We build and run assembly cells for timber building parts, and we pay for their repairs and stoppages for as long as they stand.
We need a floor-mounted six-axis industrial robot arm with a gripper for timber blocks; in other cells the same arm will carry heavier tools.

1. Volume: 1,500 robots a year.
2. Load: 210 kg at the tool face, its centre of mass up to 200 mm in front of the face and 150 mm off the face's axis.
3. Reach: at least 2.4 m from the vertical turning axis to the wrist centre, with no dead sector around the robot.
4. Speed: at least 75°/s on the three axes that place the wrist and 90°/s on the three that turn the tool.
5. Return to a taught point within ±0.2 mm.
6. Mass: 1,500 kg at most with the gripper, without the cabinet.
7. Floor: our 24 mm steel plate has eight through-tapped M24 holes on a 930 mm circle, in four pairs 15° apart, with a 20 mm pin hole between each pair.
8. Tool face: ISO 9409-1-160-6-M10.
9. Gripper: blocks 220 to 240 mm across and up to 5 kg, with air at 6 bar. Power, data and air must reach the tool.
10. Supply: our cabinets take 400 V three-phase, 22 kW at most, and drive AC motors from a 600 V DC link; they also give 24 V.
11. Three shifts a day in wood dust; arm and wrist to IP65.
12. The arm holds its position when power fails. Any drive motor can be changed in the cell without taking the arm down.
13. Price: middle of the market. We will pay more for a part that saves stoppages.
14. The maker should have the usual shop and suppliers of this trade: machining, gear cutting, sheet metal, welding, plastics, foundries, forges, powder metal, wire and springs, coating, electronics, and bought drives and bearings.

## Design

**What the load does to each axis**

1. *Proportions.* The shoulder axis (A2) stands 350 mm ahead of the turning axis (A1). A link arm of 1,250 mm and an arm of 1,100 mm follow, the wrist shafts lying 55 mm below the elbow axis (A3). Reach is 350 + 1,250 + √(1,100² + 55²) = 2,701 mm. The tool face is 230 mm beyond the wrist centre.

2. *Shoulder torque.* Fully stretched, the load acts 2.78 m from A2: 210 × 9.81 × 2.78 = 5.7 kN m. Estimated masses of 75 kg for the link arm, 200 kg for the arm and 95 kg for the wrist add about 5.1 kN m. A servomotor of 36 N m through 203.5:1 at 80% gives 5.86 kN m, rated as 5.8, so about half of the load must be balanced.

**Balancing the shoulder**

3. *Springs, not a weight.* A counterweight 0.7 m behind A2 would need 5,500 / (9.81 × 0.7) = 800 kg and take the robot to about 2,000 kg. A gas cylinder is light, but its charge must be checked. Two nested coil springs in a closed can need no charge.

4. *Spring sizes.* With the link arm level the springs are 304 mm long. Their rates are 49 and 33.5 N/mm, so they pull 49 × 346 + 33.5 × 351 = 28.7 kN. The lever is 192 mm, which gives 5.5 kN m. With the link arm upright the rod points almost through A2 and the springs give nearly nothing.

**Six drives**

5. *Reducers.* All six are bought cycloidal units with their own main bearings, because little play at the output decides repeatability. Motors run at 3,000 rpm and have brakes that close without power.

| Axis | Total ratio | Speed | Needed | Rated / peak |
|---|---|---|---|---|
| A1 | 205 | 86°/s | acceleration only | 5.8 / 17.5 kN m |
| A2 | 203.5 | 84°/s | 5.3 kN m level, 6.2 at 45° | 5.8 / 17.5 kN m |
| A3 | 192.75 | 84°/s | 4.3 kN m | 4.9 / 12.25 kN m |
| A4 | 178.5 | 100°/s | about 1.0 kN m | 1.3 / 2.6 kN m |
| A5 | 161 | 110°/s | about 1.0 kN m | 1.2 / 2.4 kN m |
| A6 | 97.5 | 184°/s | 210 × 9.81 × 0.15 = 0.31 kN m | 0.6 / 1.2 kN m |

6. *Screwed joints.* Eighteen M16 on a 270 mm circle hold each of the A1 and A2 carriers. At 100 kN each and a friction of 0.15 they carry 18 × 100 × 0.15 × 0.135 = 36 kN m, twice the peak.

**Keeping weight out of the wrist**

7. *Motors behind the elbow.* The three wrist motors weigh 42 kg. At the wrist they would load A3 with 42 × 9.81 × 1.1 = 450 N m. Behind the elbow they help to balance the arm. The price is three concentric shafts: a 35 mm tube for A4, a 25 mm tube for A6 and a 15 mm shaft for A5.

8. *Turning the corner.* Two nested mitre pairs in the fork's root turn A5 and A6 sideways, and two belts take them to the A5 axis. A third mitre pair turns A6 forward. A4 also turns the trains of A5 and A6, and A5 that of A6; the controller cancels that.

9. *Heat.* The 850 mm of aluminium from the arm's bulkhead to the A4 reducer grows about 0.3 mm more than steel over 35 K. The fork ring therefore locates the A6 tube, and the bulkhead bearing has 1 mm of room to shift.

**More than a full turn**

10. *Trailing stop.* A fixed stop loses its own width and the dog's from the turn. Here the dog pushes a loose block that slides 18.5° each way in an arc track, so A1 turns ±185°.

11. *Cables at A1.* The 58 mm conduit can't pass through a reducer with a 45 mm input shaft. It lies in a loop round the base, under a skirt, and its bend rolls as the column turns. Its two tracks are 281 mm apart, so the bend has a radius of 140 mm. The 12 mm power leads then bend at about nine times their diameter, the 18 mm tool lead at about seven (estimates); their flexing life must be worked out from the makers' data.

12. *Tool lines.* From the column on, these run outside in a conduit. A sprung slider on the arm takes up 130 mm of hose.

**Structure**

13. *Base and column* are ductile iron. No axis has to lift them. The base carries the stop of A1, the column those of A2 and the spring's pull. *Link arm, arm, fork and swing housing* are aluminium A356; iron would weigh 2.6 times as much on axes that must lift it.

14. *Floor bolts.* A moment of 30 kN m, which is the load and the drive's peak together, pulls the worst M24 with 4 × 30 / (8 × 0.93) = 16 kN. That is far below its preload, about 190 kN even at class 8.8.

15. *Gripper.* A bought guided cylinder closes the gap between its jaws from 250 to 210 mm. At 410 N and a friction of 0.3 it holds 2 × 0.3 × 410 = 246 N, five times the weight of a 5 kg block.

**How the pieces are made at 1,500 a year**

- Large hollow bodies are sand-cast with cores and machined only at their seats; those faces carry 3 mm of stock. Welding them would take many plates and much straightening.
- Round housings and the fork ring are sand-cast and turned all over.
- Pins, pulleys and tool flange are turned. Shafts are sawn from bar or tube, slotted and ground.
- The A1 spur gears are hobbed and case-hardened. The mitre gears, six to a robot, are sintered with their teeth.
- The balance springs are shot-peened and preset, since the inner one reaches about 680 MPa. From upright to level it swings between 240 and 680; its fatigue life isn't shown yet and must be calculated before release.
- The connector box, rear cover, hood and hose tray are laser-cut and bent or rolled. The skirt is two ABS halves formed over one cone.
- Bought: motors, reducers, bearings, belts, seals, buffers, connectors, conduits and valve.

**Order of assembly**

1. Bolt down the base; fit the A1 reducer, trailing stop and lower harness holder.
2. Lower the column onto the A1 carrier and screw it from above.
3. Fit the A2 reducer, link arm, motor plate and A2 motor, then the A1 motor.
4. Close the springs on a press, lay the can in its cradle and fit its three pins.
5. Screw the A3 reducer to the arm, and the arm to the link arm.
6. Build the wrist aside and slide it in from the front. Add pulleys, belts and motors from behind.
7. Lay the cables, close the covers, fill the oil, zero the axes and fit the gripper.

**Changing a motor**

- Prop the axis first, because its brake is in the motor. Tie A2 down too: without a load, the springs' 5.5 kN m at level outweigh the arm's 5.1.
- The A1 motor lifts out of the column's well. The others slide off along their shafts; A2's oil is drained first.
- The A4 and A6 motor pulleys have a flange on the motor's side only, so they draw out of their belts.

**Check against the brief**

1. Volume: processes chosen for 1,500 a year.
2. Load: met for a hold; *the A2 motor's heating in repeated lifts is to be tested*. With the link arm 45° up and the arm level, load and arm need about 9.0 kN m and the springs give 2.8. The remaining 6.2 exceeds the rated 5.8, which is for lifting against friction. A hold needs at most 6,200 / 203.5 = 30.5 N m of the motor's 36. A lift there takes 6,200 / (203.5 × 0.8) = 38 N m, which the motor can give only for a short time. Moves have 17.5 − 6.2 = 11.3 kN m of the peak left for accelerating, and the brake must take long waits. The other axes hold within their ratings. At 3,000 rpm, though, 4.9 kW is only 15.6 N m: the effective torque of A2 and A3 over the heaviest cycle is still to be worked out, and if it is too high they need larger motors.
3. Reach: met, 2,701 mm; ±185° leaves no dead sector.
4. Speed: met, 84°/s and 100°/s on the slowest axes.
5. Repeatability: to be tested. Play in the A1 spur pair alone gives 0.24 / 31 / 159 × 2,930 = 0.14 mm at the tool face, or ±0.07; the reducers' lost motion must be added to it.
6. Mass: met, about 1,300 kg (estimate).
7. Floor: met, four pairs of M24 15° apart on 930 mm, each with a 20 mm pin hole between.
8. Tool face: met, six M10 and a 10 mm pin on 160 mm.
9. Gripper: met for width; grip on rough or wet timber to be tested. Power, data and air reach the tool. The power lead alone from the junction box on the arm would leave a tool with a field bus of its own without data, so a bus lead goes with it through the hose, which bends less easily for it. The timber gripper has no bus; with it the lead's capped plug is tied to the hose post. The controller must narrow the A4 to A6 ranges for the gripper's hose.
10. Supply: voltages met. The motors' ratings add up to 23.1 kW at their shafts, so the controller must cap what they draw, losses included, at 22; to be tested on the real cycle.
11. Three shifts and IP65: to be tested.
12. Motor change: met. Brake hold: to be tested; the A2 brake needs more than 30.5 N m, and its torque has yet to be specified.
13. Price: not costed; quotes are still to be asked for.
14. Shop: met.

Weak spots, all accepted but the arm's buffer bosses and the screws of the A5 and A6 carriers:
- The end stops take the drive's torque, but one hit at full speed must be renewed. With the link arm level, the A2 stop sees (17.5 + 5.3) / 0.262 = 87 kN. The arm's buffer bosses reach an estimated 184 MPa, still to be tested, against a yield of 180 and may take a slight set. That I don't accept: before release they must be cast thicker, to a size still to be worked out, so that a full-speed stop with 210 kg stays below yield; a broken boss would let the arm swing past its range. The model still has the thinner bosses.
- The fork's belts run at fixed centres and must be bought selected for length.
- The A6 carrier's eight M8 hold 8 × 25 × 0.15 × 0.039 = 1.17 kN m by friction, just under the peak of 1.2, so its dowel must take the rest. The A5 carrier's twelve hold 12 × 25 × 0.15 × 0.054 = 2.43 against 2.4. Both carriers must get more or stronger screws.

design.py (build123d, millimetres) builds the pieces and their assembly, and ends with product, the parts list, where each made piece names the folder of its shop programs. Its other words: bodies: what moves as one, the first standing still; joins: how the copies of a body hold; joints: a tree, each at 0 in the pose drawn; stops: copies that meet at the end of a range; loops: pins that close a linkage; couples: gears, screws, belts and cables; followers: pushed along until they touch; springs: their two ends; cables: drawn only; order: each copy with the way it comes from, and how far; show: about six seconds of the product at work; stands: false if it is held, hung or bolted down; mounted: what a wall, door or bench holds; pushed: stays until it is moved on; yearly: how many are made in a year; spec: the ratings, loads, sizes and flows of such a product; drives: what moves each axis; tools: tool points with their payload. Part 1 of 5:

FILE: design.py
"""Each link has a frame of its own on its axis: x forward along the link, y to the robot's left."""

import functools
import math
from bisect import bisect
from itertools import accumulate
from typing import NamedTuple

from build123d import *


CUT, KEEP = Mode.SUBTRACT, Mode.INTERSECT
CENTRE = ((0, 0),)
STOCK = 3  # on cast faces that are machined
PRESS = 0.03  # interference of pressed hubs
BEARING_FIT = 0.01  # interference of outer rings, M7
PLAY = 0.06  # clearance of pilots
PITCH = {3: 0.5, 4: 0.7, 5: 0.8, 6: 1, 8: 1.25, 10: 1.5, 12: 1.75, 16: 2, 20: 2.5, 24: 3}
CLEARANCE = {3: 3.4, 4: 4.5, 5: 5.5, 6: 6.6, 8: 9, 10: 11, 12: 13.5, 16: 17.5, 20: 22}
COUNTERBORE = {5: 10, 6: 11.5, 8: 15, 10: 18, 12: 20, 16: 26}
CLINCH_NUTS = {4: (5.4, 7.9, 2), 5: (6.4, 8.7, 2), 6: (8.75, 11.05, 4)}  # shank, body, height
DRILL_POINT = math.tan(math.radians(20)) / 2  # length of a 140 degree point, in diameters


# ---------------------------------------------------------------- sketches and solid features


def spot(axis, u, v, w):
    """The point at w along an axis; u and v are the other two coordinates, in the order x, y, z."""
    return Vector({"X": (w, u, v), "Y": (u, w, v), "Z": (u, v, w)}[axis])


def polar(r, angle, at=(0, 0)):
    return at[0] + r * math.cos(math.radians(angle)), at[1] + r * math.sin(math.radians(angle))


def circle_of(d, count, start=0, at=(0, 0)):
    return [polar(d / 2, start + 360 * k / count, at) for k in range(count)]


def groups_of(d, groups, count, step, start=0):
    """Holes on a circle in evenly spaced groups, step degrees apart within each."""
    return [polar(d / 2, start + 360 * g / groups + step * (k - (count - 1) / 2)) for g in range(groups) for k in range(count)]


def grid_of(du, dv, at=(0, 0)):
    return [(at[0] + a * du / 2, at[1] + b * dv / 2) for a, b in ((-1, -1), (1, -1), (1, 1), (-1, 1))]


def oblong(u0, u1, v0, v1, r=0):
    return [(u0, v0, r), (u1, v0, r), (u1, v1, r), (u0, v1, r)]


def arc_strip(r0, r1, half, corner):
    """The outline of a strip between two radii, on -x; its round corners begin half degrees to each side."""
    def arc(r, way):
        ends = [(*polar(corner, 180 + s * (half + 90), polar(r, 180 + s * half)), corner) for s in (-way, way)]
        return [ends[0], (*polar(r / math.cos(math.radians(half)), 180), r), ends[1]]

    return arc(r1, 1) + arc(r0, -1)


def sides(outline):
    """An outline of corners (u, v) or (u, v, radius) as lines (start, end) and arcs (start, middle, end)."""
    turns = []
    for before, corner, after in zip(outline[-1:] + outline[:-1], outline, outline[1:] + outline[:1]):
        p, r = Vector(corner[:2]), corner[2] if len(corner) > 2 else 0
        a, b = ((Vector(q[:2]) - p).normalized() for q in (before, after))
        half = math.radians(a.get_angle(b)) / 2
        turns.append([p + a * (r / math.tan(half)), p + (a + b).normalized() * (r / math.sin(half) - r), p + b * (r / math.tan(half))] if r else [p])
    runs = [run for turn, following in zip(turns, turns[1:] + turns[:1]) for run in (turn, [turn[-1], following[0]])]
    return [[(p.X, p.Y) for p in run] for run in runs if (run[0] - run[-1]).length > 1e-6]


def sketch(outline, place):
    edges = [(Edge.make_line if len(run) == 2 else Edge.make_three_point_arc)(*(place(*p) for p in run)) for run in sides(list(outline))]
    return Face(Wire(edges))


def prism(axis, outline, w0, w1, mode=Mode.ADD, edge=0):
    """An outline extruded along an axis from w0 to w1; edge rounds both rims."""
    way = spot(axis, 0, 0, 1)
    solid = extrude(sketch(outline, lambda u, v: spot(axis, u, v, w0)), w1 - w0, dir=way, mode=Mode.PRIVATE).solid()
    if edge:
        rims = solid.edges().group_by(Axis((0, 0, 0), way))
        solid = solid.fillet(edge, rims[0] + rims[-1])
    return add(solid, mode=mode)


def turned(axis, profile, at=(0, 0), mode=Mode.ADD):
    """A profile of (radius, w) revolved about an axis."""
    section = sketch(profile, lambda r, w: spot(axis, at[0], at[1] - r, w))
    return revolve(section, Axis(spot(axis, *at, 0), spot(axis, 0, 0, 1)), mode=mode)


def rods(axis, points, d, w0, w1, mode=Mode.ADD):
    return add([Solid.make_cylinder(d / 2, abs(w1 - w0), Plane(spot(axis, *p, min(w0, w1)), z_dir=spot(axis, 0, 0, 1))) for p in points], mode=mode)


def bosses(axis, points, d, foot, top, frame=Location(), draft=3):
    """Cast bosses, d across at the top and wider at the foot."""
    high = abs(top - foot)
    wide = d / 2 + high * math.tan(math.radians(draft))
    add([frame * Solid.make_cone(wide, d / 2, high, Plane(spot(axis, *p, foot), z_dir=spot(axis, 0, 0, top - foot))) for p in points])


def sector(r0, r1, z0, z1, middle, half, mode=Mode.ADD, corner=0, edge=0):
    """Part of a ring about z, half degrees to each side of the angle middle."""
    section = sketch(oblong(r0, r1, z0, z1, edge), lambda r, z: Vector(*polar(r, middle - half), z))
    solid = revolve(section, Axis.Z, 2 * half, mode=Mode.PRIVATE).solid()
    return add(solid.fillet(corner, solid.edges().filter_by(Axis.Z)) if corner else solid, mode=mode)


def stepped(start, outside, inside=(), lead=0.5):
    """The profile of a turned piece from steps (diameter, up to z), with a lead-in chamfer on every outer corner."""
    def wall(steps):
        return [(d / 2, z) for (d, end), begin in zip(steps, [start, *(z for _, z in steps)]) for z in (begin, end)]

    corners = [Vector(p) for p in wall(outside) + wall(inside or [(0, outside[-1][1])])[::-1]]
    profile = []
    for a, p, b in zip(corners[-1:] + corners[:-1], corners, corners[1:] + corners[:1]):
        size = min(lead, (a - p).length / 2.5, (b - p).length / 2.5)
        profile += [p + (q - p).normalized() * size for q in (a, b)] if p.X and (p - a).cross(b - p).Z > 0 else [p]
    return [(p.X, p.Y) for p in profile]


def frame_at(origin, z, x):
    return Plane(origin, x_dir=x, z_dir=z).location


def point(frame, x=0, y=0, z=0):
    return (frame * Pos(x, y, z)).position


def heading(frame, x=0, y=0, z=0):
    return (point(frame, x, y, z) - frame.position).normalized()


# ---------------------------------------------------------------- machined features


def revolved(feature, profile):
    """Copies of a profile (radius, w) turned about each of a feature's centres."""
    axis = feature.axis
    solid = Solid.revolve(sketch(profile, lambda r, w: spot(axis, r, 0, w)), 360, Axis((0, 0, 0), spot(axis, 0, 0, 1)))
    return [feature.frame * Pos(spot(axis, *p, 0)) * solid for p in feature.at]


class Seat(NamedTuple):
    """A round bore, spot face or ring face, cut from top to floor. A seat with a lead-in chamfer is a fit."""
    axis: str
    at: list
    d: float
    top: float
    floor: float
    inner: float = 0  # nothing is cut inside this diameter
    lead: float = 0
    frame: Location = Location()
    in_line: bool = False  # a fit behind another one, out of the chamfer mill's reach

    @property
    def fits(self):
        return bool(self.lead or self.in_line)

    def solids(self):
        r, up = self.d / 2, math.copysign(1, self.top - self.floor)
        mouth = [(r, self.top - up * self.lead), (r + self.lead + 0.2, self.top + up * 0.2)] if self.lead else [(r, self.top)]
        return revolved(self, [(self.inner / 2, self.floor), (r, self.floor), *mouth, (self.inner / 2, mouth[-1][1])])


class Pocket(NamedTuple):
    """A milled pocket or flat."""
    axis: str
    outline: list
    top: float
    floor: float
    frame: Location = Location()

    def solids(self):
        floor = sketch(self.outline, lambda u, v: spot(self.axis, u, v, self.floor))
        return [self.frame * Solid.extrude(floor, spot(self.axis, 0, 0, self.top - self.floor))]


class Holes(NamedTuple):
    """Drilled holes, at full diameter from top to floor; tapped or reamed if so marked."""
    axis: str
    at: list
    d: float
    top: float
    floor: float
    tapped: bool = False
    reamed: bool = False
    frame: Location = Location()
    fine: float = 0  # the pitch of a fine thread

    @property
    def pitch(self):
        return self.fine or PITCH[self.d]

    @property
    def drill(self):
        return self.d - self.pitch if self.tapped else self.d - 0.25 * self.reamed

    @property
    def tip(self):
        """The length of the drill's point; the largest drills are flat."""
        return self.drill * DRILL_POINT if self.drill <= 25 else 0

    @property
    def run_out(self):
        """How much deeper than the tap or reamer the drill goes."""
        return 2 * self.pitch if self.tapped else 1.0 * self.reamed

    def solids(self):
        down = math.copysign(1, self.floor - self.top)
        end = self.floor + down * self.run_out
        pilot = [(self.drill / 2, self.floor), (self.drill / 2, end)] if self.run_out else []
        return revolved(self, [(0, self.top), (self.d / 2, self.top), (self.d / 2, self.floor), *pilot, (0, end + down * self.tip)])


class Screws(NamedTuple):
    """A set of screws whose heads bear at head, and whose threads begin at face."""
    axis: str
    at: list
    d: int
    length: int
    head: float
    face: float
    standard: str = "ISO4762"
    frame: Location = Location()

    @property
    def down(self):
        return math.copysign(1, self.face - self.head)

    @property
    def holes(self):
        return Holes(self.axis, self.at, CLEARANCE[self.d], self.head, self.face + self.down * 0.5, frame=self.frame)

    @property
    def taps(self):
        return Holes(self.axis, self.at, self.d, self.face, self.head + self.down * (self.length + 2 * PITCH[self.d]), tapped=True, frame=self.frame)

    def counterbores(self, top):
        return Seat(self.axis, self.at, COUNTERBORE[self.d], top, self.head, frame=self.frame)

    def nut_holes(self, thick):
        """The holes for self-clinching nuts in a sheet."""
        return Holes(self.axis, self.at, CLINCH_NUTS[self.d][0], self.face, self.face + self.down * (thick + 0.5), frame=self.frame)

    def nut_places(self, thick):
        return self._replace(head=self.face + self.down * thick).places()

    def places(self):
        return [self.frame * Plane(spot(self.axis, *p, self.head), z_dir=spot(self.axis, 0, 0, -self.down)).location for p in self.at]


def on(frame, feature):
    """A feature of one piece, as it lies in the piece that carries it."""
    return feature._replace(frame=frame * feature.frame)


def machine(*features):
    if features:
        add([solid for feature in features for solid in feature.solids()], mode=CUT, clean=False)


class Key(NamedTuple):
    """A parallel key, DIN 6885."""
    wide: float
    high: float
    long: float
    sunk: float

    def slot(self, d, z):
        return Pocket("X", oblong(-self.wide / 2, self.wide / 2, z - self.long / 2, z + self.long / 2, self.wide / 2), d / 2 + 0.5, d / 2 - self.sunk)

    def place(self, d, z):
        return Pos(d / 2 - self.sunk, 0, z)

    def reach(self, d):
        return d / 2 - self.sunk + self.high + 0.1

    def keyway(self, d, z0, z1):
        prism("Z", oblong(0, self.reach(d), -self.wide / 2, self.wide / 2), z0, z1, CUT)


class Panel(NamedTuple):
    """A flat of a sheet-metal piece. A flange (start, end, angle, panel) hangs on the edge from start to end, which has the metal
    on its right; the flange's x runs along that edge and its y away from the bend."""
    outline: list
    holes: tuple = ()  # (diameter, centres)
    windows: tuple = ()
    flanges: tuple = ()


def folded(panel, thick, radius, frame=Location()):
    """A panel with its flanges; the underside lies at z = 0 of the frame."""
    flat = sketch(panel.outline, Vector)
    for opening in [sketch(w, Vector) for w in panel.windows] + [Pos(*p) * Face(Wire.make_circle(d / 2)) for d, at in panel.holes for p in at]:
        flat -= opening
    extrude(frame * flat, thick, dir=heading(frame, z=1))
    for start, end, angle, flange in panel.flanges:
        along = Vector(end) - Vector(start)
        edge = frame * frame_at(Vector(start), (0, 0, 1), along)
        pivot = thick + radius if angle > 0 else -radius
        cut_face = edge * sketch(oblong(0, along.length, 0, thick), lambda x, z: Vector(x, 0, z))
        revolve(cut_face, Axis(point(edge, z=pivot), heading(edge, x=angle)), abs(angle))
        folded(flange, thick, radius, edge * Pos(0, 0, pivot) * Rot(angle, 0, 0) * Pos(0, 0, -pivot))


# ---------------------------------------------------------------- sculpted bodies


def cross_section(x, y0, y1, z0, z1, n0, n1, parting):
    """The outline across x. n0 and n1: how full the halves toward y0 and y1 are (2 an ellipse, 6 nearly square); both lean in from the parting."""
    z, half, edges = (z0 + z1) / 2, (z1 - z0) / 2, []
    for high, power in ((y0 - parting, n0), (y1 - parting, n1)):
        lean = math.tan(math.radians(2)) * abs(high)
        turns = [k * math.pi / 400 for k in range(401)]
        rise = [math.sin(t) ** (2 / power) if 0 < k < 400 else 0 for k, t in enumerate(turns)]
        fine = [Vector(x, parting + high * r, z + (half - lean * r) * math.copysign(abs(math.cos(t)) ** (2 / power), math.cos(t))) for t, r in zip(turns, rise)]
        run = [0, *accumulate((b - a).length for a, b in zip(fine, fine[1:]))]
        marks = [(bisect(run, s := run[-1] * k / 16) - 1, s) for k in range(1, 16)]
        points = [fine[0], *(fine[i] + (fine[i + 1] - fine[i]) * ((s - run[i]) / (run[i + 1] - run[i])) for i, s in marks), fine[-1]]
        ways = [Vector(0, way * high, -lean).normalized() * (run[-1] / 16) for way in (1, -1)]
        edges.append(Edge.make_spline(points, ways, parameters=list(range(17)), scale=False))
    return Wire(edges)


def evened(rows, count):
    """Rows at even steps, on curves that pass through the given ones and never overshoot them."""
    steps = [math.hypot(b[0] - a[0], max(abs(v - u) for u, v in zip(a[1:5], b[1:5]))) for a, b in zip(rows, rows[1:])]
    rates = [[(v - u) / h for u, v in zip(a, b)] for a, b, h in zip(rows, rows[1:], steps)]
    slopes = [rates[0], *([2 * p * q / (p + q) if p * q > 0 else 0 for p, q in zip(a, b)] for a, b in zip(rates, rates[1:])), rates[-1]]
    out = []
    for i in range(count):
        s, k = i * sum(steps) / (count - 1), 0
        while k < len(steps) - 1 and s > steps[k]:
            s, k = s - steps[k], k + 1
        t, h = s / steps[k], steps[k]
        out.append([(1 + 2 * t) * (1 - t) ** 2 * a + t * (1 - t) ** 2 * h * p + t * t * (3 - 2 * t) * b + t * t * (t - 1) * h * q
                    for a, b, p, q in zip(rows[k], rows[k + 1], slopes[k], slopes[k + 1])])
    return out


def barrel(row, y0_at_tip):
    """Rows that close a body round a joint's axis, which runs along y through the middle of its last row."""
    x, y0, y1, z0, z1, n0, n1 = row
    return [(x + z1 * math.sin(a), y0 + (y0_at_tip - y0) * math.sin(a), y1, z0 * math.cos(a), z1 * math.cos(a), n0, n1) for a in map(math.radians, range(7, 85, 7))]


def sculpted(rows, parting, count=16):
    """A smooth solid along x through rows (x, y0, y1, z0, z1, n0, n1), widest at y = parting."""
    return Solid.make_loft([cross_section(*row, parting) for row in evened(rows, count)])


# ================================================================ SIZES
# ---------------------------------------------------------------- axes

SHOULDER = (350, 750)  # A2: ahead of A1, above the mounting face
LINK_LENGTH = 1250
ARM_LENGTH, ARM_DROP = 1100, -55
FLANGE_FACE = 230
POSE = {"A1": -6.5, "A2": -129.5, "A3": 103, "A4": -4, "A5": 28, "A6": 15}
RANGE = {"A1": (-185, 185), "A2": (-146, 0), "A3": (-119, 155), "A4": (-350, 350), "A5": (-125, 125), "A6": (-350, 350)}

MOUNTING_FACE = 24  # top of the cell's steel floor plate, which is tapped through for the floor bolts and left out here
BASE = Pos(0, 0, MOUNTING_FACE) * Rot(0, 0, 180)
COLUMN = BASE * Rot(0, 0, -POSE["A1"])
LINK = COLUMN * Pos(SHOULDER[0], 0, SHOULDER[1]) * Rot(0, POSE["A2"], 0)
ARM = LINK * Pos(LINK_LENGTH, 0, 0) * Rot(0, POSE["A3"], 0)
FORK = ARM * Pos(ARM_LENGTH, 0, ARM_DROP) * Rot(POSE["A4"], 0, 0)
HAND = FORK * Rot(0, POSE["A5"], 0)
TOOL = HAND * Rot(POSE["A6"], 0, 0)
X, Y, Z = Vector(1, 0, 0), Vector(0, 1, 0), Vector(0, 0, 1)

# ---------------------------------------------------------------- servomotors: flange face at z = 0, shaft toward -z


class Motor(NamedTuple):
    flange: float
    body: float
    length: float
    cover: float  # end of the resolver cover
    pilot: float
    shaft: float
    shaft_length: float
    screws: Screws
    sockets: list  # power, resolver; z points along the plug

    def seat(self, depth):
        return [Seat("Z", CENTRE, self.pilot, 0, -depth, self.pilot - 42, lead=1), self.screws.taps]


MAIN_MOTOR = Motor(192, 184, 238, 278, 130, 28, 50, Screws("Z", circle_of(215, 4, 45), 12, 30, 14, 0),
                   [frame_at((110, -16, 170), -Y, X), frame_at((98, -16, 257), -Y, X)])
WRIST_MOTOR = Motor(155, 152, 182, 206, 110, 24, 62, Screws("Z", circle_of(165, 4, 45), 10, 30, 12, 0),
                    [frame_at((94, 22, 90), -Z, X), frame_at((94, -16, 140), -Z, X)])
MOTOR_KEY, TUBE_KEY, SHAFT_KEY = Key(8, 7, 40, 4), Key(6, 4, 14, 2.5), Key(5, 5, 10, 3)
LONG_TUBE_KEY, LONG_SHAFT_KEY = (key._replace(long=25) for key in (TUBE_KEY, SHAFT_KEY))  # in sliding sockets, where the key alone drives
PLUG_THREAD, PLUG_LENGTH = 23, 66

# ---------------------------------------------------------------- cycloidal reducers: the case's seat at z = 0, the carrier toward +z
# A1 to A3 run in oil, the wrist in grease. O-rings seal the cases' pilots; the faces of carriers, motors, motor plate and lids get a flange sealant that isn't drawn


class Reducer(NamedTuple):
    flange: float
    pilot: float
    depth: float  # of the body behind the seat
    neck: tuple  # diameter, height
    carrier: float
    face: float  # of the carrier
    input: float
    case_screws: Screws
    carrier_screws: list
    dowel: tuple

    @property
    def room(self):
        return self.pilot - 2 * STOCK

    def seat(self):
        """What the housing needs for the case."""
        return [Seat("Z", CENTRE, self.pilot, 0, -PILOT_LENGTH - 1, self.pilot - 42, lead=1), self.case_screws.taps]

    def recess(self, deep):
        return Seat("Z", CENTRE, self.carrier, self.face - deep, self.face, lead=1)

    def dowel_hole(self, deep):
        return Holes("Z", [self.dowel], DOWEL[0], self.face, self.face + deep, reamed=True)

    def dowel_slot(self, deep):
        """It points to the axis: the pilot centres the carrier, and the dowel only clocks it."""
        r, at = DOWEL[0] / 2, Vector(self.dowel)
        return Pocket("Z", oblong(-r - 1, r + 1, -r, r, r), self.face, self.face + deep, frame_at(at, Z, at))

    def dowel_place(self):
        return Pos(*self.dowel, self.face - DOWEL[1] / 2)


PILOT_LENGTH, DOWEL = 12, (10, 24)
O_RING_CORD, O_RING_GROOVE = 3, (4.2, 2.4)
A1_GROUPS, A1_STEP = [(18.5, 4), (90, 3), (161.5, 4), (270, 7)], 13  # middle and count of the carrier's screws, clear of motor and fin
A1_CIRCLE = [at for middle, count in A1_GROUPS for at in groups_of(270, 1, count, A1_STEP, middle)]
A1_REDUCER = Reducer(420, 350, 60, (350, 50), 310, 60, 45, Screws("Z", circle_of(388, 24, 7.5), 12, 50, 30, 0), [Screws("Z", A1_CIRCLE, 16, 65, 100, 60)], polar(135, -25))
A2_REDUCER = A1_REDUCER._replace(carrier_screws=[Screws("Z", groups_of(270, 6, 3, 13, 30), 16, 150, -60, 60)], dowel=(135, 0))
A3_REDUCER = Reducer(325, 270, 50, (270, 41), 240, 50, 45, Screws("Z", circle_of(300, 24, 7.5), 10, 45, 25, 0),
                     [Screws("Z", groups_of(160, 3, 5, 17), 12, 50, 80, 50), Screws("Z", groups_of(204, 3, 4, 17), 10, 50, 80, 50)], (-95, 0))
A4_REDUCER = Reducer(226, 184, 66, (192, 42), 164, 65, 56, Screws("Z", circle_of(210, 20, 9), 8, 25, 11, 0), [Screws("Z", circle_of(130, 12, 15), 8, 140, -66, 65)], (65, 0))
A5_REDUCER = Reducer(208, 164, 42, (160, 18), 130, 24, 36, Screws("Z", circle_of(190, 24, 7.5), 6, 20, 9, 0), [Screws("Z", groups_of(108, 2, 6, 24, 90), 8, 35, 46, 24)], (52, 0))
A6_REDUCER = Reducer(176, 136, 78, (136, 17), 112, 22, 44, Screws("Z", circle_of(158, 16, 11.25), 6, 20, 9, 0), [Screws("Z", groups_of(78, 2, 4, 34, 90), 8, 25, 35, 22)], (39, 0))
RATIO = {"A1": 159, "A2": 203.5, "A3": 192.75, "A4": 119, "A5": 161, "A6": 65}

A1_SEAT_Z, A2_SEAT_Y, A3_SEAT_Y, A4_SEAT_X, A5_SEAT_Y, A6_SEAT_X = 271, -90, -134, 718, 82, 178
A1_SEAT = Pos(0, 0, A1_SEAT_Z)  # in the base, and for the carrier in the column
A2_OUTPUT = frame_at((0, A2_SEAT_Y, 0), -Y, X)
A2_SEAT = Pos(SHOULDER[0], 0, SHOULDER[1]) * A2_OUTPUT
A3_SEAT = frame_at((0, A3_SEAT_Y, 0), -Y, X)
A3_OUTPUT = Pos(LINK_LENGTH, 0, 0) * A3_SEAT
ARM_AXIS = frame_at((0, 0, ARM_DROP), X, Z)  # z runs along the wrist shafts, from A3
A4_SEAT = ARM_AXIS * Pos(0, 0, A4_SEAT_X)
A4_OUTPUT = frame_at((A4_SEAT_X - ARM_LENGTH, 0, 0), X, Z)
A5_SEAT = frame_at((0, A5_SEAT_Y, 0), Y, X)
A6_SEAT = frame_at((A6_SEAT_X, 0, 0), X, Z)

# ---------------------------------------------------------------- fittings, each standing on z = 0

HOSE, CONDUIT, TOOL_HOSE = 70, 48, 62
A1_CONDUIT = 58  # corrugated PA12 for robots, bore 52
HOLDER_HEIGHT = {HOSE: 50, CONDUIT: 36, A1_CONDUIT: 44}
HOLDER_SCREWS = {d: Screws("Z", [(0, -d / 2 - 21), (0, d / 2 + 21)], 6, 20, 10, 0) for d in HOLDER_HEIGHT}
BUFFER, BUFFER_STUD = (40, 36), (20, 22)
BUFFER_TAP = Holes("Z", CENTRE, BUFFER_STUD[0], 0, -BUFFER_STUD[1] - 3, tapped=True)
CARTRIDGE_TAP = Holes("Z", CENTRE, 10, 0, -15, tapped=True)
CARTRIDGE_THREAD = (10, -12, -3)  # diameter, tip, start of the relief
GAUGE_PIN = 4  # its bore; the sprung pin, and the notch that it feels on the next link, are left out
CARTRIDGE = [(max(r, GAUGE_PIN / 2), z) for r, z in stepped(CARTRIDGE_THREAD[1], [(CARTRIDGE_THREAD[0], 0), (18, 5), (14, 14)], lead=1)]
CARTRIDGE_RELIEF = 7.7
CARTRIDGE_FLATS = [Pocket("Z", oblong(s * 8, s * 16, -10, 10, 3), 5.5, -0.5) for s in (1, -1)]
OIL_TAP, OIL_THREAD = Holes("Z", CENTRE, 20, 0, -24, tapped=True, fine=1.5), 14  # for screw plugs DIN 908
EARTH_SCREW, EARTH_BARREL = Screws("Z", CENTRE, 6, 12, 3, 0, "ISO7380"), (26, 0, 4.5)
GROMMETS = {34: (5, 24), 69: (5, 52), 84: (2, 71)}  # by the hole: sheet, bore


def holder_seat(d, top=STOCK + 1):
    """The spot face and threads under a conduit holder."""
    return [Pocket("Z", oblong(-26, 26, -d / 2 - 40, d / 2 + 40, 10), top, 0), HOLDER_SCREWS[d].taps]


def holder_pad(frame, d, deep):
    with BuildPart() as pad:
        extrude(sketch(oblong(-20, 20, -d / 2 - 33, d / 2 + 33, 10), lambda x, y: Vector(x, y, STOCK)), deep + STOCK, dir=-Z)
    add(frame * pad.part)


def spot_face(d):
    return Seat("Z", CENTRE, d, STOCK + 1, 0)


def pin_head_cuts(screws, top):
    """A pin's head has sunk screws that keep it in, and a thread for the puller."""
    return [screws.counterbores(top), screws.holes, Holes("Z", CENTRE, 10, top, top - 18, tapped=True)]


# ---------------------------------------------------------------- base

FOOT_RADIUS, FOOT_FLAT, FOOT_REAR, FOOT_PAD = 500, 437, -470, 42
BASE_FLOOR, OIL_POT_FLOOR = 28, 186
SKIRT_FOOT, SKIRT_TOP, SKIRT_THICK, SKIRT_SEAM = 102, 301, 5, 1  # its two halves meet at the front and the rear
SKIRT_LINE = [(428.6, SKIRT_FOOT + 0.15), (427.2, SKIRT_FOOT + 26, 20), (396, SKIRT_TOP)]  # inside
BASE_PROFILE = [(0, 174), (186, 174, 8), (204, 8, 10), (412, 8), (416, -STOCK), (FOOT_RADIUS, -STOCK), (FOOT_RADIUS - 2, 50, 8), (436, SKIRT_FOOT), (428, SKIRT_FOOT),
                (427, 126), (412, 126, 4), (412, 92, 10), (424, 78, 10), (424, BASE_FLOOR, 10), (220, BASE_FLOOR, 14), (200, 215, 20), (216, 238, 6), (215, A1_SEAT_Z + STOCK),
                (A1_REDUCER.room / 2, A1_SEAT_Z + STOCK), (A1_REDUCER.room / 2 - 2, OIL_POT_FLOOR, 8), (0, OIL_POT_FLOOR)]
FLOOR_CIRCLE, FOOT_CORNERS, FOOT_RECESS = 930, (45, 135, 225, 315), oblong(438, 520, -110, 110, 12)
FLOOR_WASHER = (25, 44, 4)  # ISO 7089
FLOOR_BOLT = (24, MOUNTING_FACE + FOOT_PAD + FLOOR_WASHER[2])
FLOOR_BOLTS, FLOOR_PINS = groups_of(FLOOR_CIRCLE, 4, 2, 15, 45), circle_of(FLOOR_CIRCLE, 4, 45)
PANEL_WALL = (200, 188)  # half width and height of the wall that carries the connector box
CABLE_TUNNEL = oblong(-110, 110, BASE_FLOOR + 4, 108, 20)
BASE_HARNESS_HOLDER = Rot(0, 0, 145) * frame_at((330, 0, BASE_FLOOR), Z, Y)
HARNESS_REST = (arc_strip(280, 380, 25, 16), 254, 270)  # a shelf behind the bight's reach, which carries the harness's upper run where it is longest
OIL_DRAIN = Rot(0, 0, 225) * frame_at((210, 0, OIL_POT_FLOOR + 11), X, Z)
TRACK, TRACK_CORNER, TRACK_HALF, STOP_HALF = (240, 284, 250, 274), 8, 21.5, 3  # trailing stop: radii, floor, rim; degrees
STOP_POST, STOP_SHOULDER, STOP_PLAY, STOP_COVER_THICK = (249, 275, 322), TRACK[3] - 0.3, 0.12, 15
STOP_COVER_SCREWS = Screws("Z", [polar(r, 180 + a) for r in (246, 278) for a in (-TRACK_HALF - 6, TRACK_HALF + 6)], 10, 20, TRACK[3] + 5, TRACK[3])
STOP_COVER_CUTS = [STOP_COVER_SCREWS.counterbores(TRACK[3] + STOP_COVER_THICK), STOP_COVER_SCREWS.holes]
DOG_SEAT, DOG_RADIUS = 331, (TRACK[0] + TRACK[1]) / 2
DOG_SCREW = Screws("Z", [(DOG_RADIUS, 0)], 16, 50, DOG_SEAT - 22, DOG_SEAT)
DOG_BUFFER = (45, 70, 36)  # a polyurethane ring on the dog: bore, outside, height
DOG_WEB = 56  # width of the web that ties the dog's boss to the column's hub
DOG = stepped(-40, [(DOG_BUFFER[0], 0), (30 - PLAY, 6)], [(COUNTERBORE[16], -22), (CLEARANCE[16], 6)], lead=1)
# Its screws clamp steel sleeves, not the plastic; they stand square to the cast spigot.
SKIRT_SEATS = [Rot(0, 0, a) * Pos(427.5, 0, SKIRT_FOOT + 12) * Rot(0, 87.6, 0) for a in (30, 150, 210, 330)]
SKIRT_SLEEVE = [(10, 5.6), (20, 7)]
SKIRT_SCREWS = [Screws("Z", CENTRE, 6, 16, SKIRT_SLEEVE[1][1], 0, "ISO7380", seat) for seat in SKIRT_SEATS]
BOX_SHEET, BOX_REAR, BOX_FLOOR = 3, -600, 22
BOX_SCREWS = Screws("Z", [(FOOT_REAR + 14, y) for y in (-165, -55, 55, 165)], 6, 16, PANEL_WALL[1] + BOX_SHEET, PANEL_WALL[1])
BASE_CUTS = [
    Seat("Z", CENTRE, 2 * FOOT_RADIUS + 10, -STOCK - 1, 0, 820),
    Seat("Z", CENTRE, 440, A1_SEAT_Z + STOCK + 1, A1_SEAT_Z, 334),
    *(on(A1_SEAT, cut) for cut in A1_REDUCER.seat()),
    *(on(Rot(0, 0, a), Pocket("Z", FOOT_RECESS, FOOT_PAD + STOCK + 1, FOOT_PAD)) for a in FOOT_CORNERS),
    Seat("Z", FLOOR_BOLTS, 26, FOOT_PAD, -0.5),
    Holes("Z", FLOOR_PINS, 20, 0, FOOT_PAD + 1, reamed=True),
    Pocket("Z", oblong(-312, -184, -166, 166, 12), TRACK[3] + STOCK + 1, TRACK[3]),
    Pocket("Z", oblong(FOOT_REAR - 6, -432, -210, 210, 10), PANEL_WALL[1] + STOCK + 1, PANEL_WALL[1]),
    Pocket("Z", arc_strip(*TRACK[:2], TRACK_HALF, TRACK_CORNER), TRACK[3], TRACK[2]),
    STOP_COVER_SCREWS.taps, BOX_SCREWS.taps,
]
EARTH_POINTS = [frame_at((FOOT_REAR, -150, 140), -X, Y), frame_at((-500, -60, BOX_FLOOR), Z, -X)]  # on the base and in the connector box
BASE_JIG_HOLES = [*(screw.taps for screw in SKIRT_SCREWS), on(BASE_HARNESS_HOLDER, HOLDER_SCREWS[A1_CONDUIT].taps),
                  on(OIL_DRAIN, OIL_TAP._replace(floor=-46)), on(EARTH_POINTS[0], EARTH_SCREW.taps)]

# Side boxes: back at z = 0, x along the robot. The left one holds the resolver board, the right one the motor terminals.
SIDE_BOX, SIDE_BOX_WALL, LID_THICK = (124, 160, 96), 6, 3
SIDE_BOX_AT = (-535, (BOX_FLOOR + PANEL_WALL[1]) / 2)
SIDE_BOXES = [frame_at((SIDE_BOX_AT[0], s * (PANEL_WALL[0] + BOX_SHEET), SIDE_BOX_AT[1]), Y * s, X * -s) for s in (1, -1)]
SIDE_BOX_SCREWS = Screws("Z", grid_of(50, 124), 5, 12, SIDE_BOX_WALL, 0)
SIDE_BOX_PORT = 56
LID_SCREWS = Screws("Z", grid_of(SIDE_BOX[0] - 18, SIDE_BOX[1] - 18), 5, 12, SIDE_BOX[2] + LID_THICK, SIDE_BOX[2])
BOARD, BOARD_Z = (100, 124, 1.6), 36
BOARD_SCREWS = Screws("Z", grid_of(90, 100), 3, 8, BOARD_Z + BOARD[2], BOARD_Z)
BOARD_PORT = 30  # the cables come through the board's middle
BOARD_PLUGS = [(28, 48), (0, 48), (-28, 48), (-28, -48), (0, -48), (28, -48), (44, 0)]  # six resolvers, data
SIDE_BOX_CUTS = [
    Pocket("Z", oblong(-74, 74, -96, 96, 10), SIDE_BOX[2] + STOCK + 1, SIDE_BOX[2]),
    Seat("Z", BOARD_SCREWS.at, 16, BOARD_Z + STOCK + 1, BOARD_Z),
    LID_SCREWS.taps,
]
SIDE_BOX_JIG_HOLES = [SIDE_BOX_SCREWS.holes, BOARD_SCREWS.taps]
# Heavy rectangular connectors, size 24B: tool supply, motors
CONNECTORS = [frame_at((BOX_REAR, 135, 105), -X, Z), frame_at((BOX_REAR, -55, 142), -X, Y)]
CONNECTOR_SCREWS = Screws("Z", grid_of(130, 32), 4, 12, 6.2, 0)
CONNECTOR_WINDOW = (108, 34)
ROUND_SOCKETS = [frame_at((BOX_REAR, y, z), -X, Z) for y, z in ((60, 75), (-20, 70), (-110, 70), (-162, 58))]  # data, field bus, air, oil drain of A1
SOCKET_SCREWS = Screws("Z", [(-15, -15), (15, 15)], 4, 10, 4, 0)
POINTER_AT, POINTER = Pos(-487, -95, PANEL_WALL[1] + BOX_SHEET), (15, 36, 100)  # the post that marks A1's zero
POINTER_SCREWS = Screws("Z", [(0, -10), (0, 10)], 6, 16, -BOX_SHEET, 0)

# ---------------------------------------------------------------- rotating column

DECK, BRIM = 390, 350
A1_SCREW_HEADS = A1_SEAT_Z + A1_REDUCER.carrier_screws[0].head
A1_MOTOR = frame_at((0, 55, DECK), Z, -X)
SPUR_MODULE, SPUR_TEETH, SPUR_WIDTH, SPUR_Z, BACKLASH = 2, (24, 31), 26, 341, 0.12
SPUR_BORES = (MAIN_MOTOR.shaft, 25)
PLATFORM = [(0, DOG_SEAT - STOCK), (150, DOG_SEAT - STOCK), (152, 323), (172, 323), (176, 377, 8), (346, 377, 8), (366, 337), (383, 336), (385, 304), (397, 304), (399, 335), (436, 335, 5), (436, BRIM, 5),
            (376, BRIM + 2, 6), (356, DECK, 12), (0, DECK)]
DRUM = [(0, A2_SEAT_Y - STOCK), (231, A2_SEAT_Y - STOCK), (240, 40, 700), (212, 205, 300), (186, 320), (0, 320)]
LIFTING_PAD = (SHOULDER[0] - 25, 45, 991)
MOTOR_LEDGE_Y, A2_MOTOR_Y = -8, 16
DRUM_ROOM = [(0, -130), (A2_REDUCER.room / 2, -130), (A2_REDUCER.room / 2, -58), (219, -52, 8), (221, -28, 8), (149, -28), (149, MOTOR_LEDGE_Y + STOCK),
             (221, MOTOR_LEDGE_Y + STOCK, 10), (221, 70, 300), (197, 200, 200), (172, 280), (172, 350), (0, 350)]
SIDE_WALL, FIN = 296, (-66, -50)
TUB_PLAN = [(640, -100), (640, 165), (110, SIDE_WALL + 4, 900), (-480, SIDE_WALL - 4), (-480, -100)]
REAR_FACE, REAR_KNEE, REAR_LEAN = -458, 425, 14
TUB_SIDE = [(270, 340), (300, 420, 150), (440, 560), (330, 900), (213, 884), (60, 738, 420), (-210, 652, 600), (*polar(209, 90 - REAR_LEAN, (REAR_FACE, REAR_KNEE)), 14), (REAR_FACE, REAR_KNEE), (REAR_FACE, 306), (-400, 306), (-385, 340)]
FIN_SIDE = [(230, 700), (230, 958), (165, 958, 20), (-60, 765, 900), (-330, 668, 200), (-396, 662, 40), (-420, 560), (-300, 560)]
WELL_PLAN = [(600, FIN[1]), (600, 160), (108, SIDE_WALL - 11, 885), (-440, SIDE_WALL - 19), (-440, FIN[1])]
WELL_SIDE = [(250, 330), (286, 426, 160), (425, 566), (350, 1000), (-480, 1000), (-480, 640), (-393, 620), (-442, REAR_KNEE), (-442, 330)]
BRIDGE = [(FIN[0] + 2, 590), (FIN[0] + 2, 672, 30), (110, 686, 700), (SIDE_WALL - 8, 640, 14), (SIDE_WALL - 8, 590)]
BRIDGE_ROOM = [(FIN[1] + 14, 560), (FIN[1] + 14, 662), (110, 668, 400), (SIDE_WALL - 26, 628, 10), (SIDE_WALL - 26, 560)]
TRUNNION, BALANCER_Y = (-350, 620), -240
CHEEK = (-444, -412)
CRADLE_SECTION = [(-55, 306), (-290, 306, 200), (CHEEK[0], 385, 20), (CHEEK[0], 740), (CHEEK[1], 740), (CHEEK[1], 420, 60), (-290, 338, 150), (-110, 338, 60), (-55, 420)]
CRADLE_SIDE = [(-462, 300), (-456, 490, 60), (-395, 715, 24), (-330, 715, 30), (-125, 470, 200), (-20, 385, 200), (70, 345), (70, 300)]
CHEEK_PANEL = [(-432, 515, 12), (-392, 665, 12), (-322, 672, 12), (-188, 515, 8)]
CABLE_SLOT = oblong(-372, -262, -30, 130, 30)
RIBS_X, RIB_HOLES_Z, RIB_FACE = (72, -70), (440, 620), SIDE_WALL + 8
HOSE_PORT = (-400, 392)
CONDUIT_PORT = (150, 440)
A2_BUFFER_RADIUS = 262
A2_BUFFER_BOSS, A2_BUFFER_ROOT = (48, -42), (90, -40)  # a buffer's boss, and the root that ties it to the drum: diameter, foot
A2_BUFFERS = [A2_SEAT * Pos(*polar(A2_BUFFER_RADIUS, a)) for a in (-RANGE["A2"][0] + 9.5, -RANGE["A2"][1] - 9.5)]
COLUMN_HOSE_HOLDERS = [Rot(0, 0, a) * frame_at((442, 0, BRIM - 8), Z, Y) for a in (92, 0)]
COLUMN_CONDUIT_HOLDER = frame_at((CONDUIT_PORT[0], -170, DECK + 4), Z, Y)
COLUMN_HARNESS_HOLDER = Rot(0, 0, 150) * frame_at((318, 0, DECK + 1), -Z, Y)  # hangs under a hood in the deck, in line with the harness
HARNESS_HOOD, HARNESS_ROOF = oblong(-36, 20, -76, 76, 12), 20  # the hood's plan and the thickness of its roof
HARNESS_ROOM = oblong(-22, 80, -62, 62, 8)  # the holder's room under the hood opens into the cable slot
HARNESS_GUIDE = (286, 296, DOG_SEAT + 2, DECK - 5, 10, 110)  # a rib under the deck keeps the upper run off the dog and the stop: radii, heights; middle, half angle
COLUMN_HOLDERS = [*((place, HOSE) for place in COLUMN_HOSE_HOLDERS), (COLUMN_CONDUIT_HOLDER, CONDUIT)]  # their seats are cast to size
COLUMN_CARTRIDGES = [Pos(*polar(408, 122), BRIM + 6), frame_at((150, FIN[1] + 8, 900), Y, X)]
A1_FILLER = Pos(0, -92, DECK + 4)
A2_PLUGS = [Pos(SHOULDER[0], -40, SHOULDER[1]) * Rot(0, a, 0) * Pos(0, 0, 238) for a in (0, 152)]  # filler and drain
COLUMN_PLUGS = [A1_FILLER, *A2_PLUGS]
MOTOR_PLATE_AT = frame_at((SHOULDER[0], A2_MOTOR_Y, SHOULDER[1]), Y, -X)
MOTOR_PLATE_BACK = MOTOR_LEDGE_Y - A2_MOTOR_Y
MOTOR_PLATE = stepped(MOTOR_PLATE_BACK - 3, [(304 - 2 * PLAY, MOTOR_PLATE_BACK), (338, 0)], [(MAIN_MOTOR.pilot, 0)], lead=1)
MOTOR_PLATE_SCREWS = Screws("Z", circle_of(322, 12, 15), 8, 35, 0, MOTOR_PLATE_BACK)
MOTOR_PLATE_CUTS = [MOTOR_PLATE_SCREWS.holes, MAIN_MOTOR.screws.taps]
COVER_SHEET, COVER_Y = 2, (-48, SIDE_WALL - 2)
REAR_COVER_AT = frame_at((REAR_FACE, 0, REAR_KNEE), -X, -Y)
REAR_SLOPE = Rot(-REAR_LEAN, 0, 0)
REAR_COVER_SCREWS = [Screws("Z", [(34, -85), (-276, -85)], 6, 12, COVER_SHEET, 0, "ISO7380"),
                     Screws("Z", [(34, 172), (-276, 172)], 6, 12, COVER_SHEET, 0, "ISO7380", REAR_SLOPE)]
TRUNNION_BORE, PIN_HEAD, PIN_FIT = 50, BALANCER_Y - CHEEK[0], 0.03
TRUNNION_AXES = [frame_at((TRUNNION[0], BALANCER_Y, TRUNNION[1]), Y * s, X + Z) for s in (-1, 1)]
TRUNNION_SCREWS = Screws("Z", circle_of(66, 2), 5, 16, PIN_HEAD + 5, PIN_HEAD)
COLUMN_CUTS = [
    Seat("Z", CENTRE, 350, 322, 326, 300),
    on(A1_SEAT, A1_REDUCER.recess(5)._replace(inner=A1_REDUCER.carrier - 30)), Seat("Z", CENTRE, A1_REDUCER.carrier - 20, DOG_SEAT - STOCK - 1, DOG_SEAT),
    on(A1_SEAT, A1_REDUCER.dowel_slot(13)),
    Seat("Z", DOG_SCREW.at, 60, DOG_SEAT - STOCK - 1, DOG_SEAT), Seat("Z", DOG_SCREW.at, 30, DOG_SEAT, DOG_SEAT + 7, lead=0.5), DOG_SCREW.taps._replace(top=DOG_SEAT + 7),
    on(A1_MOTOR, MAIN_MOTOR.seat(8)[0]), on(A1_MOTOR, MAIN_MOTOR.screws.taps),
    Holes("Z", A1_CIRCLE, CLEARANCE[16], DOG_SEAT, DECK - 12),
    on(COLUMN_CARTRIDGES[0], spot_face(34)), on(COLUMN_CARTRIDGES[0], CARTRIDGE_TAP),
    on(A2_SEAT, Seat("Z", CENTRE, 470, STOCK + 1, 0, 334)), *(on(A2_SEAT, cut) for cut in A2_REDUCER.seat()),
    *(on(place, cut) for place in A2_BUFFERS for cut in (spot_face(56), BUFFER_TAP)),
    Seat("Y", [SHOULDER], 304, -29, MOTOR_LEDGE_Y + STOCK + 1, 262, in_line=True),
    Seat("Y", [TRUNNION], 92, CHEEK[0] - STOCK - 1, CHEEK[0]),
]
A1_MOTOR_FACE = on(A1_MOTOR, Pocket("Z", oblong(-108, 108, -103, 103, 32), STOCK + 0.5, 0))
MOTOR_LEDGE = Seat("Y", [SHOULDER], 340, MOTOR_LEDGE_Y + STOCK + 1, MOTOR_LEDGE_Y, 280)
A1_SCREW_SEATS = Seat("Z", A1_CIRCLE, COUNTERBORE[16], A1_SCREW_HEADS + STOCK + 1, A1_SCREW_HEADS)
INNER_TRUNNION = Seat("Y", [TRUNNION], TRUNNION_BORE, 2 * BALANCER_Y - CHEEK[1] - 3, 2 * BALANCER_Y - CHEEK[0] + 1, in_line=True)
TRUNNION_SEATS = [Seat("Y", [TRUNNION], TRUNNION_BORE, CHEEK[0], CHEEK[1] + 3, lead=1), INNER_TRUNNION]
COLUMN_JIG_HOLES = [
    on(MOTOR_PLATE_AT, MOTOR_PLATE_SCREWS.taps),
    *(on(place, HOLDER_SCREWS[d].taps) for place, d in COLUMN_HOLDERS), on(COLUMN_HARNESS_HOLDER, HOLDER_SCREWS[A1_CONDUIT].taps),
    *(on(REAR_COVER_AT, screws.taps) for screws in REAR_COVER_SCREWS),
    on(COLUMN_CARTRIDGES[1], CARTRIDGE_TAP), on(A1_FILLER, OIL_TAP._replace(floor=-50)), *(on(place, OIL_TAP) for place in A2_PLUGS),
    *(on(axis, TRUNNION_SCREWS.taps) for axis in TRUNNION_AXES),
    Holes("Y", [(x, z) for x in RIBS_X for z in RIB_HOLES_Z], 16, RIB_FACE, RIB_FACE - 43, tapped=True),
]

# ---------------------------------------------------------------- counterbalance: z from the trunnions to the rod eye, y along the trunnions

ROD_EYE = (-35, 197)  # on the link arm
EYE_POINT, TRUNNION_POINT = point(LINK, ROD_EYE[0], BALANCER_Y, ROD_EYE[1]), point(COLUMN, TRUNNION[0], BALANCER_Y, TRUNNION[1])
BALANCER = frame_at(TRUNNION_POINT, EYE_POINT - TRUNNION_POINT, heading(COLUMN, y=1).cross(EYE_POINT - TRUNNION_POINT))
EYE_DISTANCE = (EYE_POINT - TRUNNION_POINT).length
CAN_REAR, CAN_FLOOR, CAN_FRONT, CAN_BORE, CAN_SIDE = -200, 358, 378, 284, 164
CAN_SECTION = [(102, -CAN_SIDE, 16), (203, 0, 170), (102, CAN_SIDE, 16), (-102, CAN_SIDE, 16), (-203, 0, 170), (-102, -CAN_SIDE, 16)]
END_PLATE_THICK, END_DISC = 10, (150, 6)
END_PLATE_SCREWS = Screws("Z", grid_of(180, 294), 12, 35, CAN_REAR - END_PLATE_THICK, CAN_REAR)
END_DISC_SCREWS = Screws("Z", circle_of(124, 4), 10, 16, CAN_REAR - END_PLATE_THICK - END_DISC[1], CAN_REAR - END_PLATE_THICK)
ROD_D, ROD_LENGTH, ROD_END_REACH, BUSH = 40, 590, 75, (40, 44, 20)
NECK_D, NECK_END = 64, 304  # inside the can; the rod runs in a bush at each end of this neck
ROD_AT = BALANCER * Pos(0, 0, EYE_DISTANCE - ROD_END_REACH - ROD_LENGTH)

SPRING_SEAT = -22  # from the rod's rear end
PRESSURE_PLATE = stepped(-40, [(276, SPRING_SEAT), (152, -12), (70, 10)], [(34, -19), (CLEARANCE[20], 0), (ROD_D + PLAY, 10)], lead=1)
ROD_SCREW = Screws("Z", CENTRE, 20, 50, -19, 0)
ROD_END_TAP = Holes("Z", CENTRE, 30, ROD_LENGTH, ROD_LENGTH - 42, tapped=True, fine=2)
ROD_TAPS = [ROD_SCREW.taps, ROD_END_TAP]
SPRINGS = {"outer": (270, 27, 7.5, 650), "inner": (200, 21, 10, 655)}  # diameter, wire, active coils, free length
SPRING_FITTED = CAN_FLOOR - (EYE_DISTANCE - ROD_END_REACH - ROD_LENGTH + SPRING_SEAT)
CAN_BOSS = CAN_SIDE + 3
TRUNNION_PIN = stepped(CAN_BOSS - BUSH[2], [(BUSH[0] - PLAY, CAN_BOSS + 0.8), (TRUNNION_BORE - PIN_FIT, PIN_HEAD), (80, PIN_HEAD + 10)], lead=1)
TRUNNION_PIN_CUTS = pin_head_cuts(TRUNNION_SCREWS, PIN_HEAD + 10)
EYE_BORE, LUG_OUTSIDE, LUG_INSIDE, LUG_GAP = 30, -322, -168, 56
EYE_PIN_AT = frame_at((ROD_EYE[0], LUG_OUTSIDE + 12, ROD_EYE[1]), -Y, X)
EYE_PIN = stepped(LUG_OUTSIDE - LUG_INSIDE + 16, [(EYE_BORE - PIN_FIT, 0), (60, 10)], lead=1)
EYE_PIN_SCREWS = Screws("Z", circle_of(45, 2), 5, 16, 5, 0)
EYE_PIN_CUTS = pin_head_cuts(EYE_PIN_SCREWS, 10)
ROD_GUIDE = Seat("Z", CENTRE, BUSH[1], CAN_FRONT + 14, NECK_END - 1, lead=1)
CAN_CUTS = [
    Seat("Z", CENTRE, 400, CAN_REAR - STOCK - 1, CAN_REAR, CAN_BORE - 10), END_PLATE_SCREWS.taps,
    Seat("Z", CENTRE, 86, CAN_FRONT + 14 + STOCK + 1, CAN_FRONT + 14),
    *(cut for s in (1, -1) for cut in (Seat("Y", CENTRE, 86, s * (CAN_BOSS + STOCK + 1), s * CAN_BOSS), Seat("Y", CENTRE, BUSH[1], s * CAN_BOSS, s * 138, lead=1))),
]

# ---------------------------------------------------------------- link arm

LINK_PARTING, LINK_WALL, HUB_BACK = -225, 17, -195
LINK_ROWS = [(-25, -340, -160, -196, 186, 3.8, 7), (150, -354, -160, -196, 176, 4.2, 8), (400, -350, -165, -184, 152, 4.8, 8), (700, -338, -174, -154, 142, 5, 8),
             (1000, -316, -184, -136, 140, 5, 8), (1140, -296, -188, -143, 145, 5, 7), (LINK_LENGTH, -276, -188, -152, 152, 5, 6)]
LINK_HUB = [(0, -154), (100, -154), (104, -142), (172, -142), (186, -160, 10), (189, -203, 12), (163, -217, 10), (158, -262, 16), (0, -266)]
LINK_ARCH = [(-60, -230), (0, -200, 60), (85, -30, 150), (20, 125, 60), (-60, 140)]
LINK_LUG = [(-102, 160, 30), (-72, 266, 46), (170, 172, 400), (400, 128), (380, 90), (40, 100)]
ELBOW_RECESS, ELBOW_FLOOR = 236, -214
LINK_CORE_HOLES = [(395, -37), (812, 8)]
LINK_HOSE_HOLDERS = [frame_at((x, y, z), -Y, X) for x, y, z in ((170, -357, -40), (1050, -313, -10))]
LINK_PADS, LINK_PAD_Y = [(505, -85), (665, -80)], -350
# The lugs that meet the buffers: width; reach toward the shoulder and toward the elbow; tip; foot in the wall, and half width there
A2_STOP_LUG, A3_STOP_LUG = (40, (40, 36), A2_SEAT_Y - 12, -170, 100), (38, (40, 25), A3_SEAT_Y - 10, -194, 80)
HAUNCH_GAP = 4  # a lug's haunches pass over the buffers
EYE_SEATS = [Seat("Y", [ROD_EYE], EYE_BORE, LUG_OUTSIDE + 12, BALANCER_Y - LUG_GAP / 2 + 1, lead=1),
             Seat("Y", [ROD_EYE], EYE_BORE, BALANCER_Y + LUG_GAP / 2 - 1, LUG_INSIDE + 16, in_line=True)]
LINK_CUTS = [
    on(A2_OUTPUT, Seat("Z", CENTRE, 356, 51, 55, 290)), on(A2_OUTPUT, A2_REDUCER.recess(5)._replace(inner=280)), on(A2_OUTPUT, Seat("Z", CENTRE, 308, 51, 60, 200)),
    on(A2_OUTPUT, A2_REDUCER.carrier_screws[0].taps), on(A2_OUTPUT, A2_REDUCER.dowel_slot(13)),
    on(A3_OUTPUT, Seat("Z", CENTRE, 276, 41, 45, 220)), on(A3_OUTPUT, A3_REDUCER.recess(5)._replace(inner=210)), on(A3_OUTPUT, Seat("Z", CENTRE, 238, 41, 50)),
    on(A3_OUTPUT, A3_REDUCER.dowel_slot(13)),
    Seat("Y", [(LINK_LENGTH, 0)], ELBOW_RECESS - 8, ELBOW_FLOOR - STOCK - 1, ELBOW_FLOOR), Seat("Y", [(LINK_LENGTH, 0)], 120, ELBOW_FLOOR, ELBOW_FLOOR + 8),
    *(on(A3_OUTPUT, screws.holes) for screws in A3_REDUCER.carrier_screws),
    Seat("Y", [ROD_EYE], 62, LUG_OUTSIDE - 1, LUG_OUTSIDE + 12), on(EYE_PIN_AT, EYE_PIN_SCREWS.taps),
    *(on(place, cut) for place in LINK_HOSE_HOLDERS for cut in holder_seat(HOSE)),
    Holes("Y", LINK_PADS, 10, LINK_PAD_Y, LINK_PAD_Y + 14, tapped=True),
]

# ---------------------------------------------------------------- arm

ARM_REAR, ARM_FRONT, MOTOR_PITCH = -200, 558, 167.3
ARM_ROWS = [(ARM_REAR - STOCK, -90, 90, -310, 200, 7, 7), (-100, -94, 92, -294, 182, 6, 6), (0, -100, 93, -268, 156, 5, 5), (120, -112, 100, -224, 116, 3.4, 3.4),
            (250, -122, 116, -187, 77, 2.4, 2.4), (400, -118, 118, -175, 65, 2.05, 2.05), (ARM_FRONT + STOCK, -115, 115, -171, 61, 2.05, 2.05)]
ARM_ROOM = [(-112, -52, 78, -280, 168, 6, 6), (0, -52, 78, -253, 141, 5, 5), (130, -52, 84, -205, 98, 4, 3.4), (200, -70, 96, -184, 75, 3, 2.7),
            (290, -104, 103, -168, 58, 2.3, 2.3), (400, -105, 105, -162, 52, 2.05, 2.05), (ARM_FRONT - 28, -102, 102, -158, 48, 2.05, 2.05)]
BELT_ROOM = [(-36, ARM_DROP - 212, 34), (36, ARM_DROP - 212, 34), (54, ARM_DROP, 200), (36, ARM_DROP + 212, 34), (-36, ARM_DROP + 212, 34), (-54, ARM_DROP, 200)]
BULKHEAD = -132
BEARING_FLOAT = 1  # the fork ring locates the wrist shafts, so their bearing in the bulkhead has room to shift as the arm warms
A3_MOTOR = frame_at((0, 98, 0), Y, -X) * Rot(0, 0, 18)
WRIST_MOTORS = [frame_at((ARM_REAR, 0, ARM_DROP + k * MOTOR_PITCH), -X, Y) for k in (1, 0, -1)]  # A4, A5, A6
BELT_TAKE_UP = 0.5  # the A4 and A6 motors shift so far in their seats to tension the belts
A3_SEAL, A3_SEAL_Y = (45, 62, 8), -64
A3_BUFFER_RADIUS = 192
A3_BUFFER_BOSS, A3_BUFFER_ROOT = (54, -52), (100, -50)  # a buffer's boss, and the root that ties it to the reducer's seat: diameter, foot
A3_BUFFERS = [A3_SEAT * Pos(*polar(A3_BUFFER_RADIUS, a - 180)) for a in (RANGE["A3"][0] - 13, RANGE["A3"][1] + 13)]
ARM_CARTRIDGE = frame_at((20, 97, -175), Y, X)
ARM_PLUG = Pos(0, -100, 172)
ARM_HOSE_HOLDER, ARM_CONDUIT_HOLDER = frame_at((345, -20, 72), Z, Y), frame_at((208, -20, 96), Z, Y)
TRAY_SLOPE = 9
TRAY_AT = Pos(-165, 84, 238) * Rot(0, TRAY_SLOPE, 0)  # underside of the retraction tray, at the centre of its round end
TRAY_SHEET = VALVE_SHEET = 5
TRAY_SCREWS = Screws("Z", grid_of(250, 56, (130, -64)), 8, 20, TRAY_SHEET, 0, "ISO7380")
VALVE_PAD_Y = 124
VALVE_PLATE_SCREWS = Screws("Y", [(282, -95), (282, -15)], 8, 20, VALVE_PAD_Y + VALVE_SHEET, VALVE_PAD_Y)
SPACER_END, WRIST_PILOT, WRIST_BORE, SPIGOT, SEAM = 624, 196, 146, 6, 0.2
WRIST_SCREWS = Screws("Z", circle_of(164, 12, 15), 10, 110, SPACER_END + 14, ARM_FRONT - SPIGOT)
ARM_CUTS = [
    Pocket("X", oblong(-104, 104, -324, 214, 12), ARM_REAR - STOCK - 1, ARM_REAR),
    *(on(place, cut) for place, shift in zip(WRIST_MOTORS, (BELT_TAKE_UP, 0, BELT_TAKE_UP))
      for cut in (Seat("Z", CENTRE, WRIST_MOTOR.pilot + 2 * shift, 0, -6, 60, lead=1), WRIST_MOTOR.screws.taps)),
    *(on(ARM_AXIS, cut) for cut in (Seat("Z", CENTRE, 62 - BEARING_FIT, BULKHEAD - 2, BULKHEAD + 14 + BEARING_FLOAT, lead=1), Seat("Z", CENTRE, 240, ARM_FRONT + STOCK + 1, ARM_FRONT, 100),
                                    Seat("Z", CENTRE, WRIST_PILOT, ARM_FRONT, ARM_FRONT - SPIGOT, 100, lead=1), WRIST_SCREWS.taps)),
    on(A3_SEAT, Seat("Z", CENTRE, 346, STOCK + 1, 0, 254)), *(on(A3_SEAT, cut) for cut in A3_REDUCER.seat()),
    Seat("Y", CENTRE, A3_SEAL[1], A3_SEAL_Y, A3_SEAL_Y + A3_SEAL[2], lead=1),
    *(on(place, cut) for place in A3_BUFFERS for cut in (spot_face(A3_BUFFER_BOSS[0] + 8), BUFFER_TAP)),
    on(A3_MOTOR, Pocket("Z", oblong(-104, 104, -104, 104, 12), 8, 0)), on(A3_MOTOR, MAIN_MOTOR.seat(8)[0]), on(A3_MOTOR, MAIN_MOTOR.screws.taps._replace(floor=-34)),
    on(ARM_CARTRIDGE, spot_face(34)), on(ARM_CARTRIDGE, CARTRIDGE_TAP), on(ARM_PLUG, spot_face(48)), on(ARM_PLUG, OIL_TAP._replace(floor=-47)),
    Seat("Y", VALVE_PLATE_SCREWS.at, 36, VALVE_PAD_Y + STOCK + 1, VALVE_PAD_Y), VALVE_PLATE_SCREWS.taps,
    *(on(ARM_HOSE_HOLDER, cut) for cut in holder_seat(HOSE)), *(on(ARM_CONDUIT_HOLDER, cut) for cut in holder_seat(CONDUIT, 14)),
]
ARM_JIG_HOLES = [on(TRAY_AT, TRAY_SCREWS.taps)]  # the tray's bosses are cast to size
ARM_SPACER = stepped(ARM_FRONT - SPIGOT, [(WRIST_PILOT - PLAY, ARM_FRONT + SEAM), (230, SPACER_END)], [(WRIST_BORE, SPACER_END - SPIGOT), (WRIST_PILOT, SPACER_END)], lead=1)
WRIST_HOUSING = stepped(SPACER_END - SPIGOT, [(WRIST_PILOT - PLAY, SPACER_END + SEAM), (228, A4_SEAT_X)], [(WRIST_BORE, WRIST_SCREWS.head), (A4_REDUCER.pilot, A4_SEAT_X)], lead=1)
ARM_SPACER_CUTS = [WRIST_SCREWS.holes._replace(top=SPACER_END - SPIGOT)]
A4_GAUGE_ANGLE = 115
A4_GAUGE = Rot(0, 0, A4_GAUGE_ANGLE) * frame_at((110, 0, 668), X, Z)
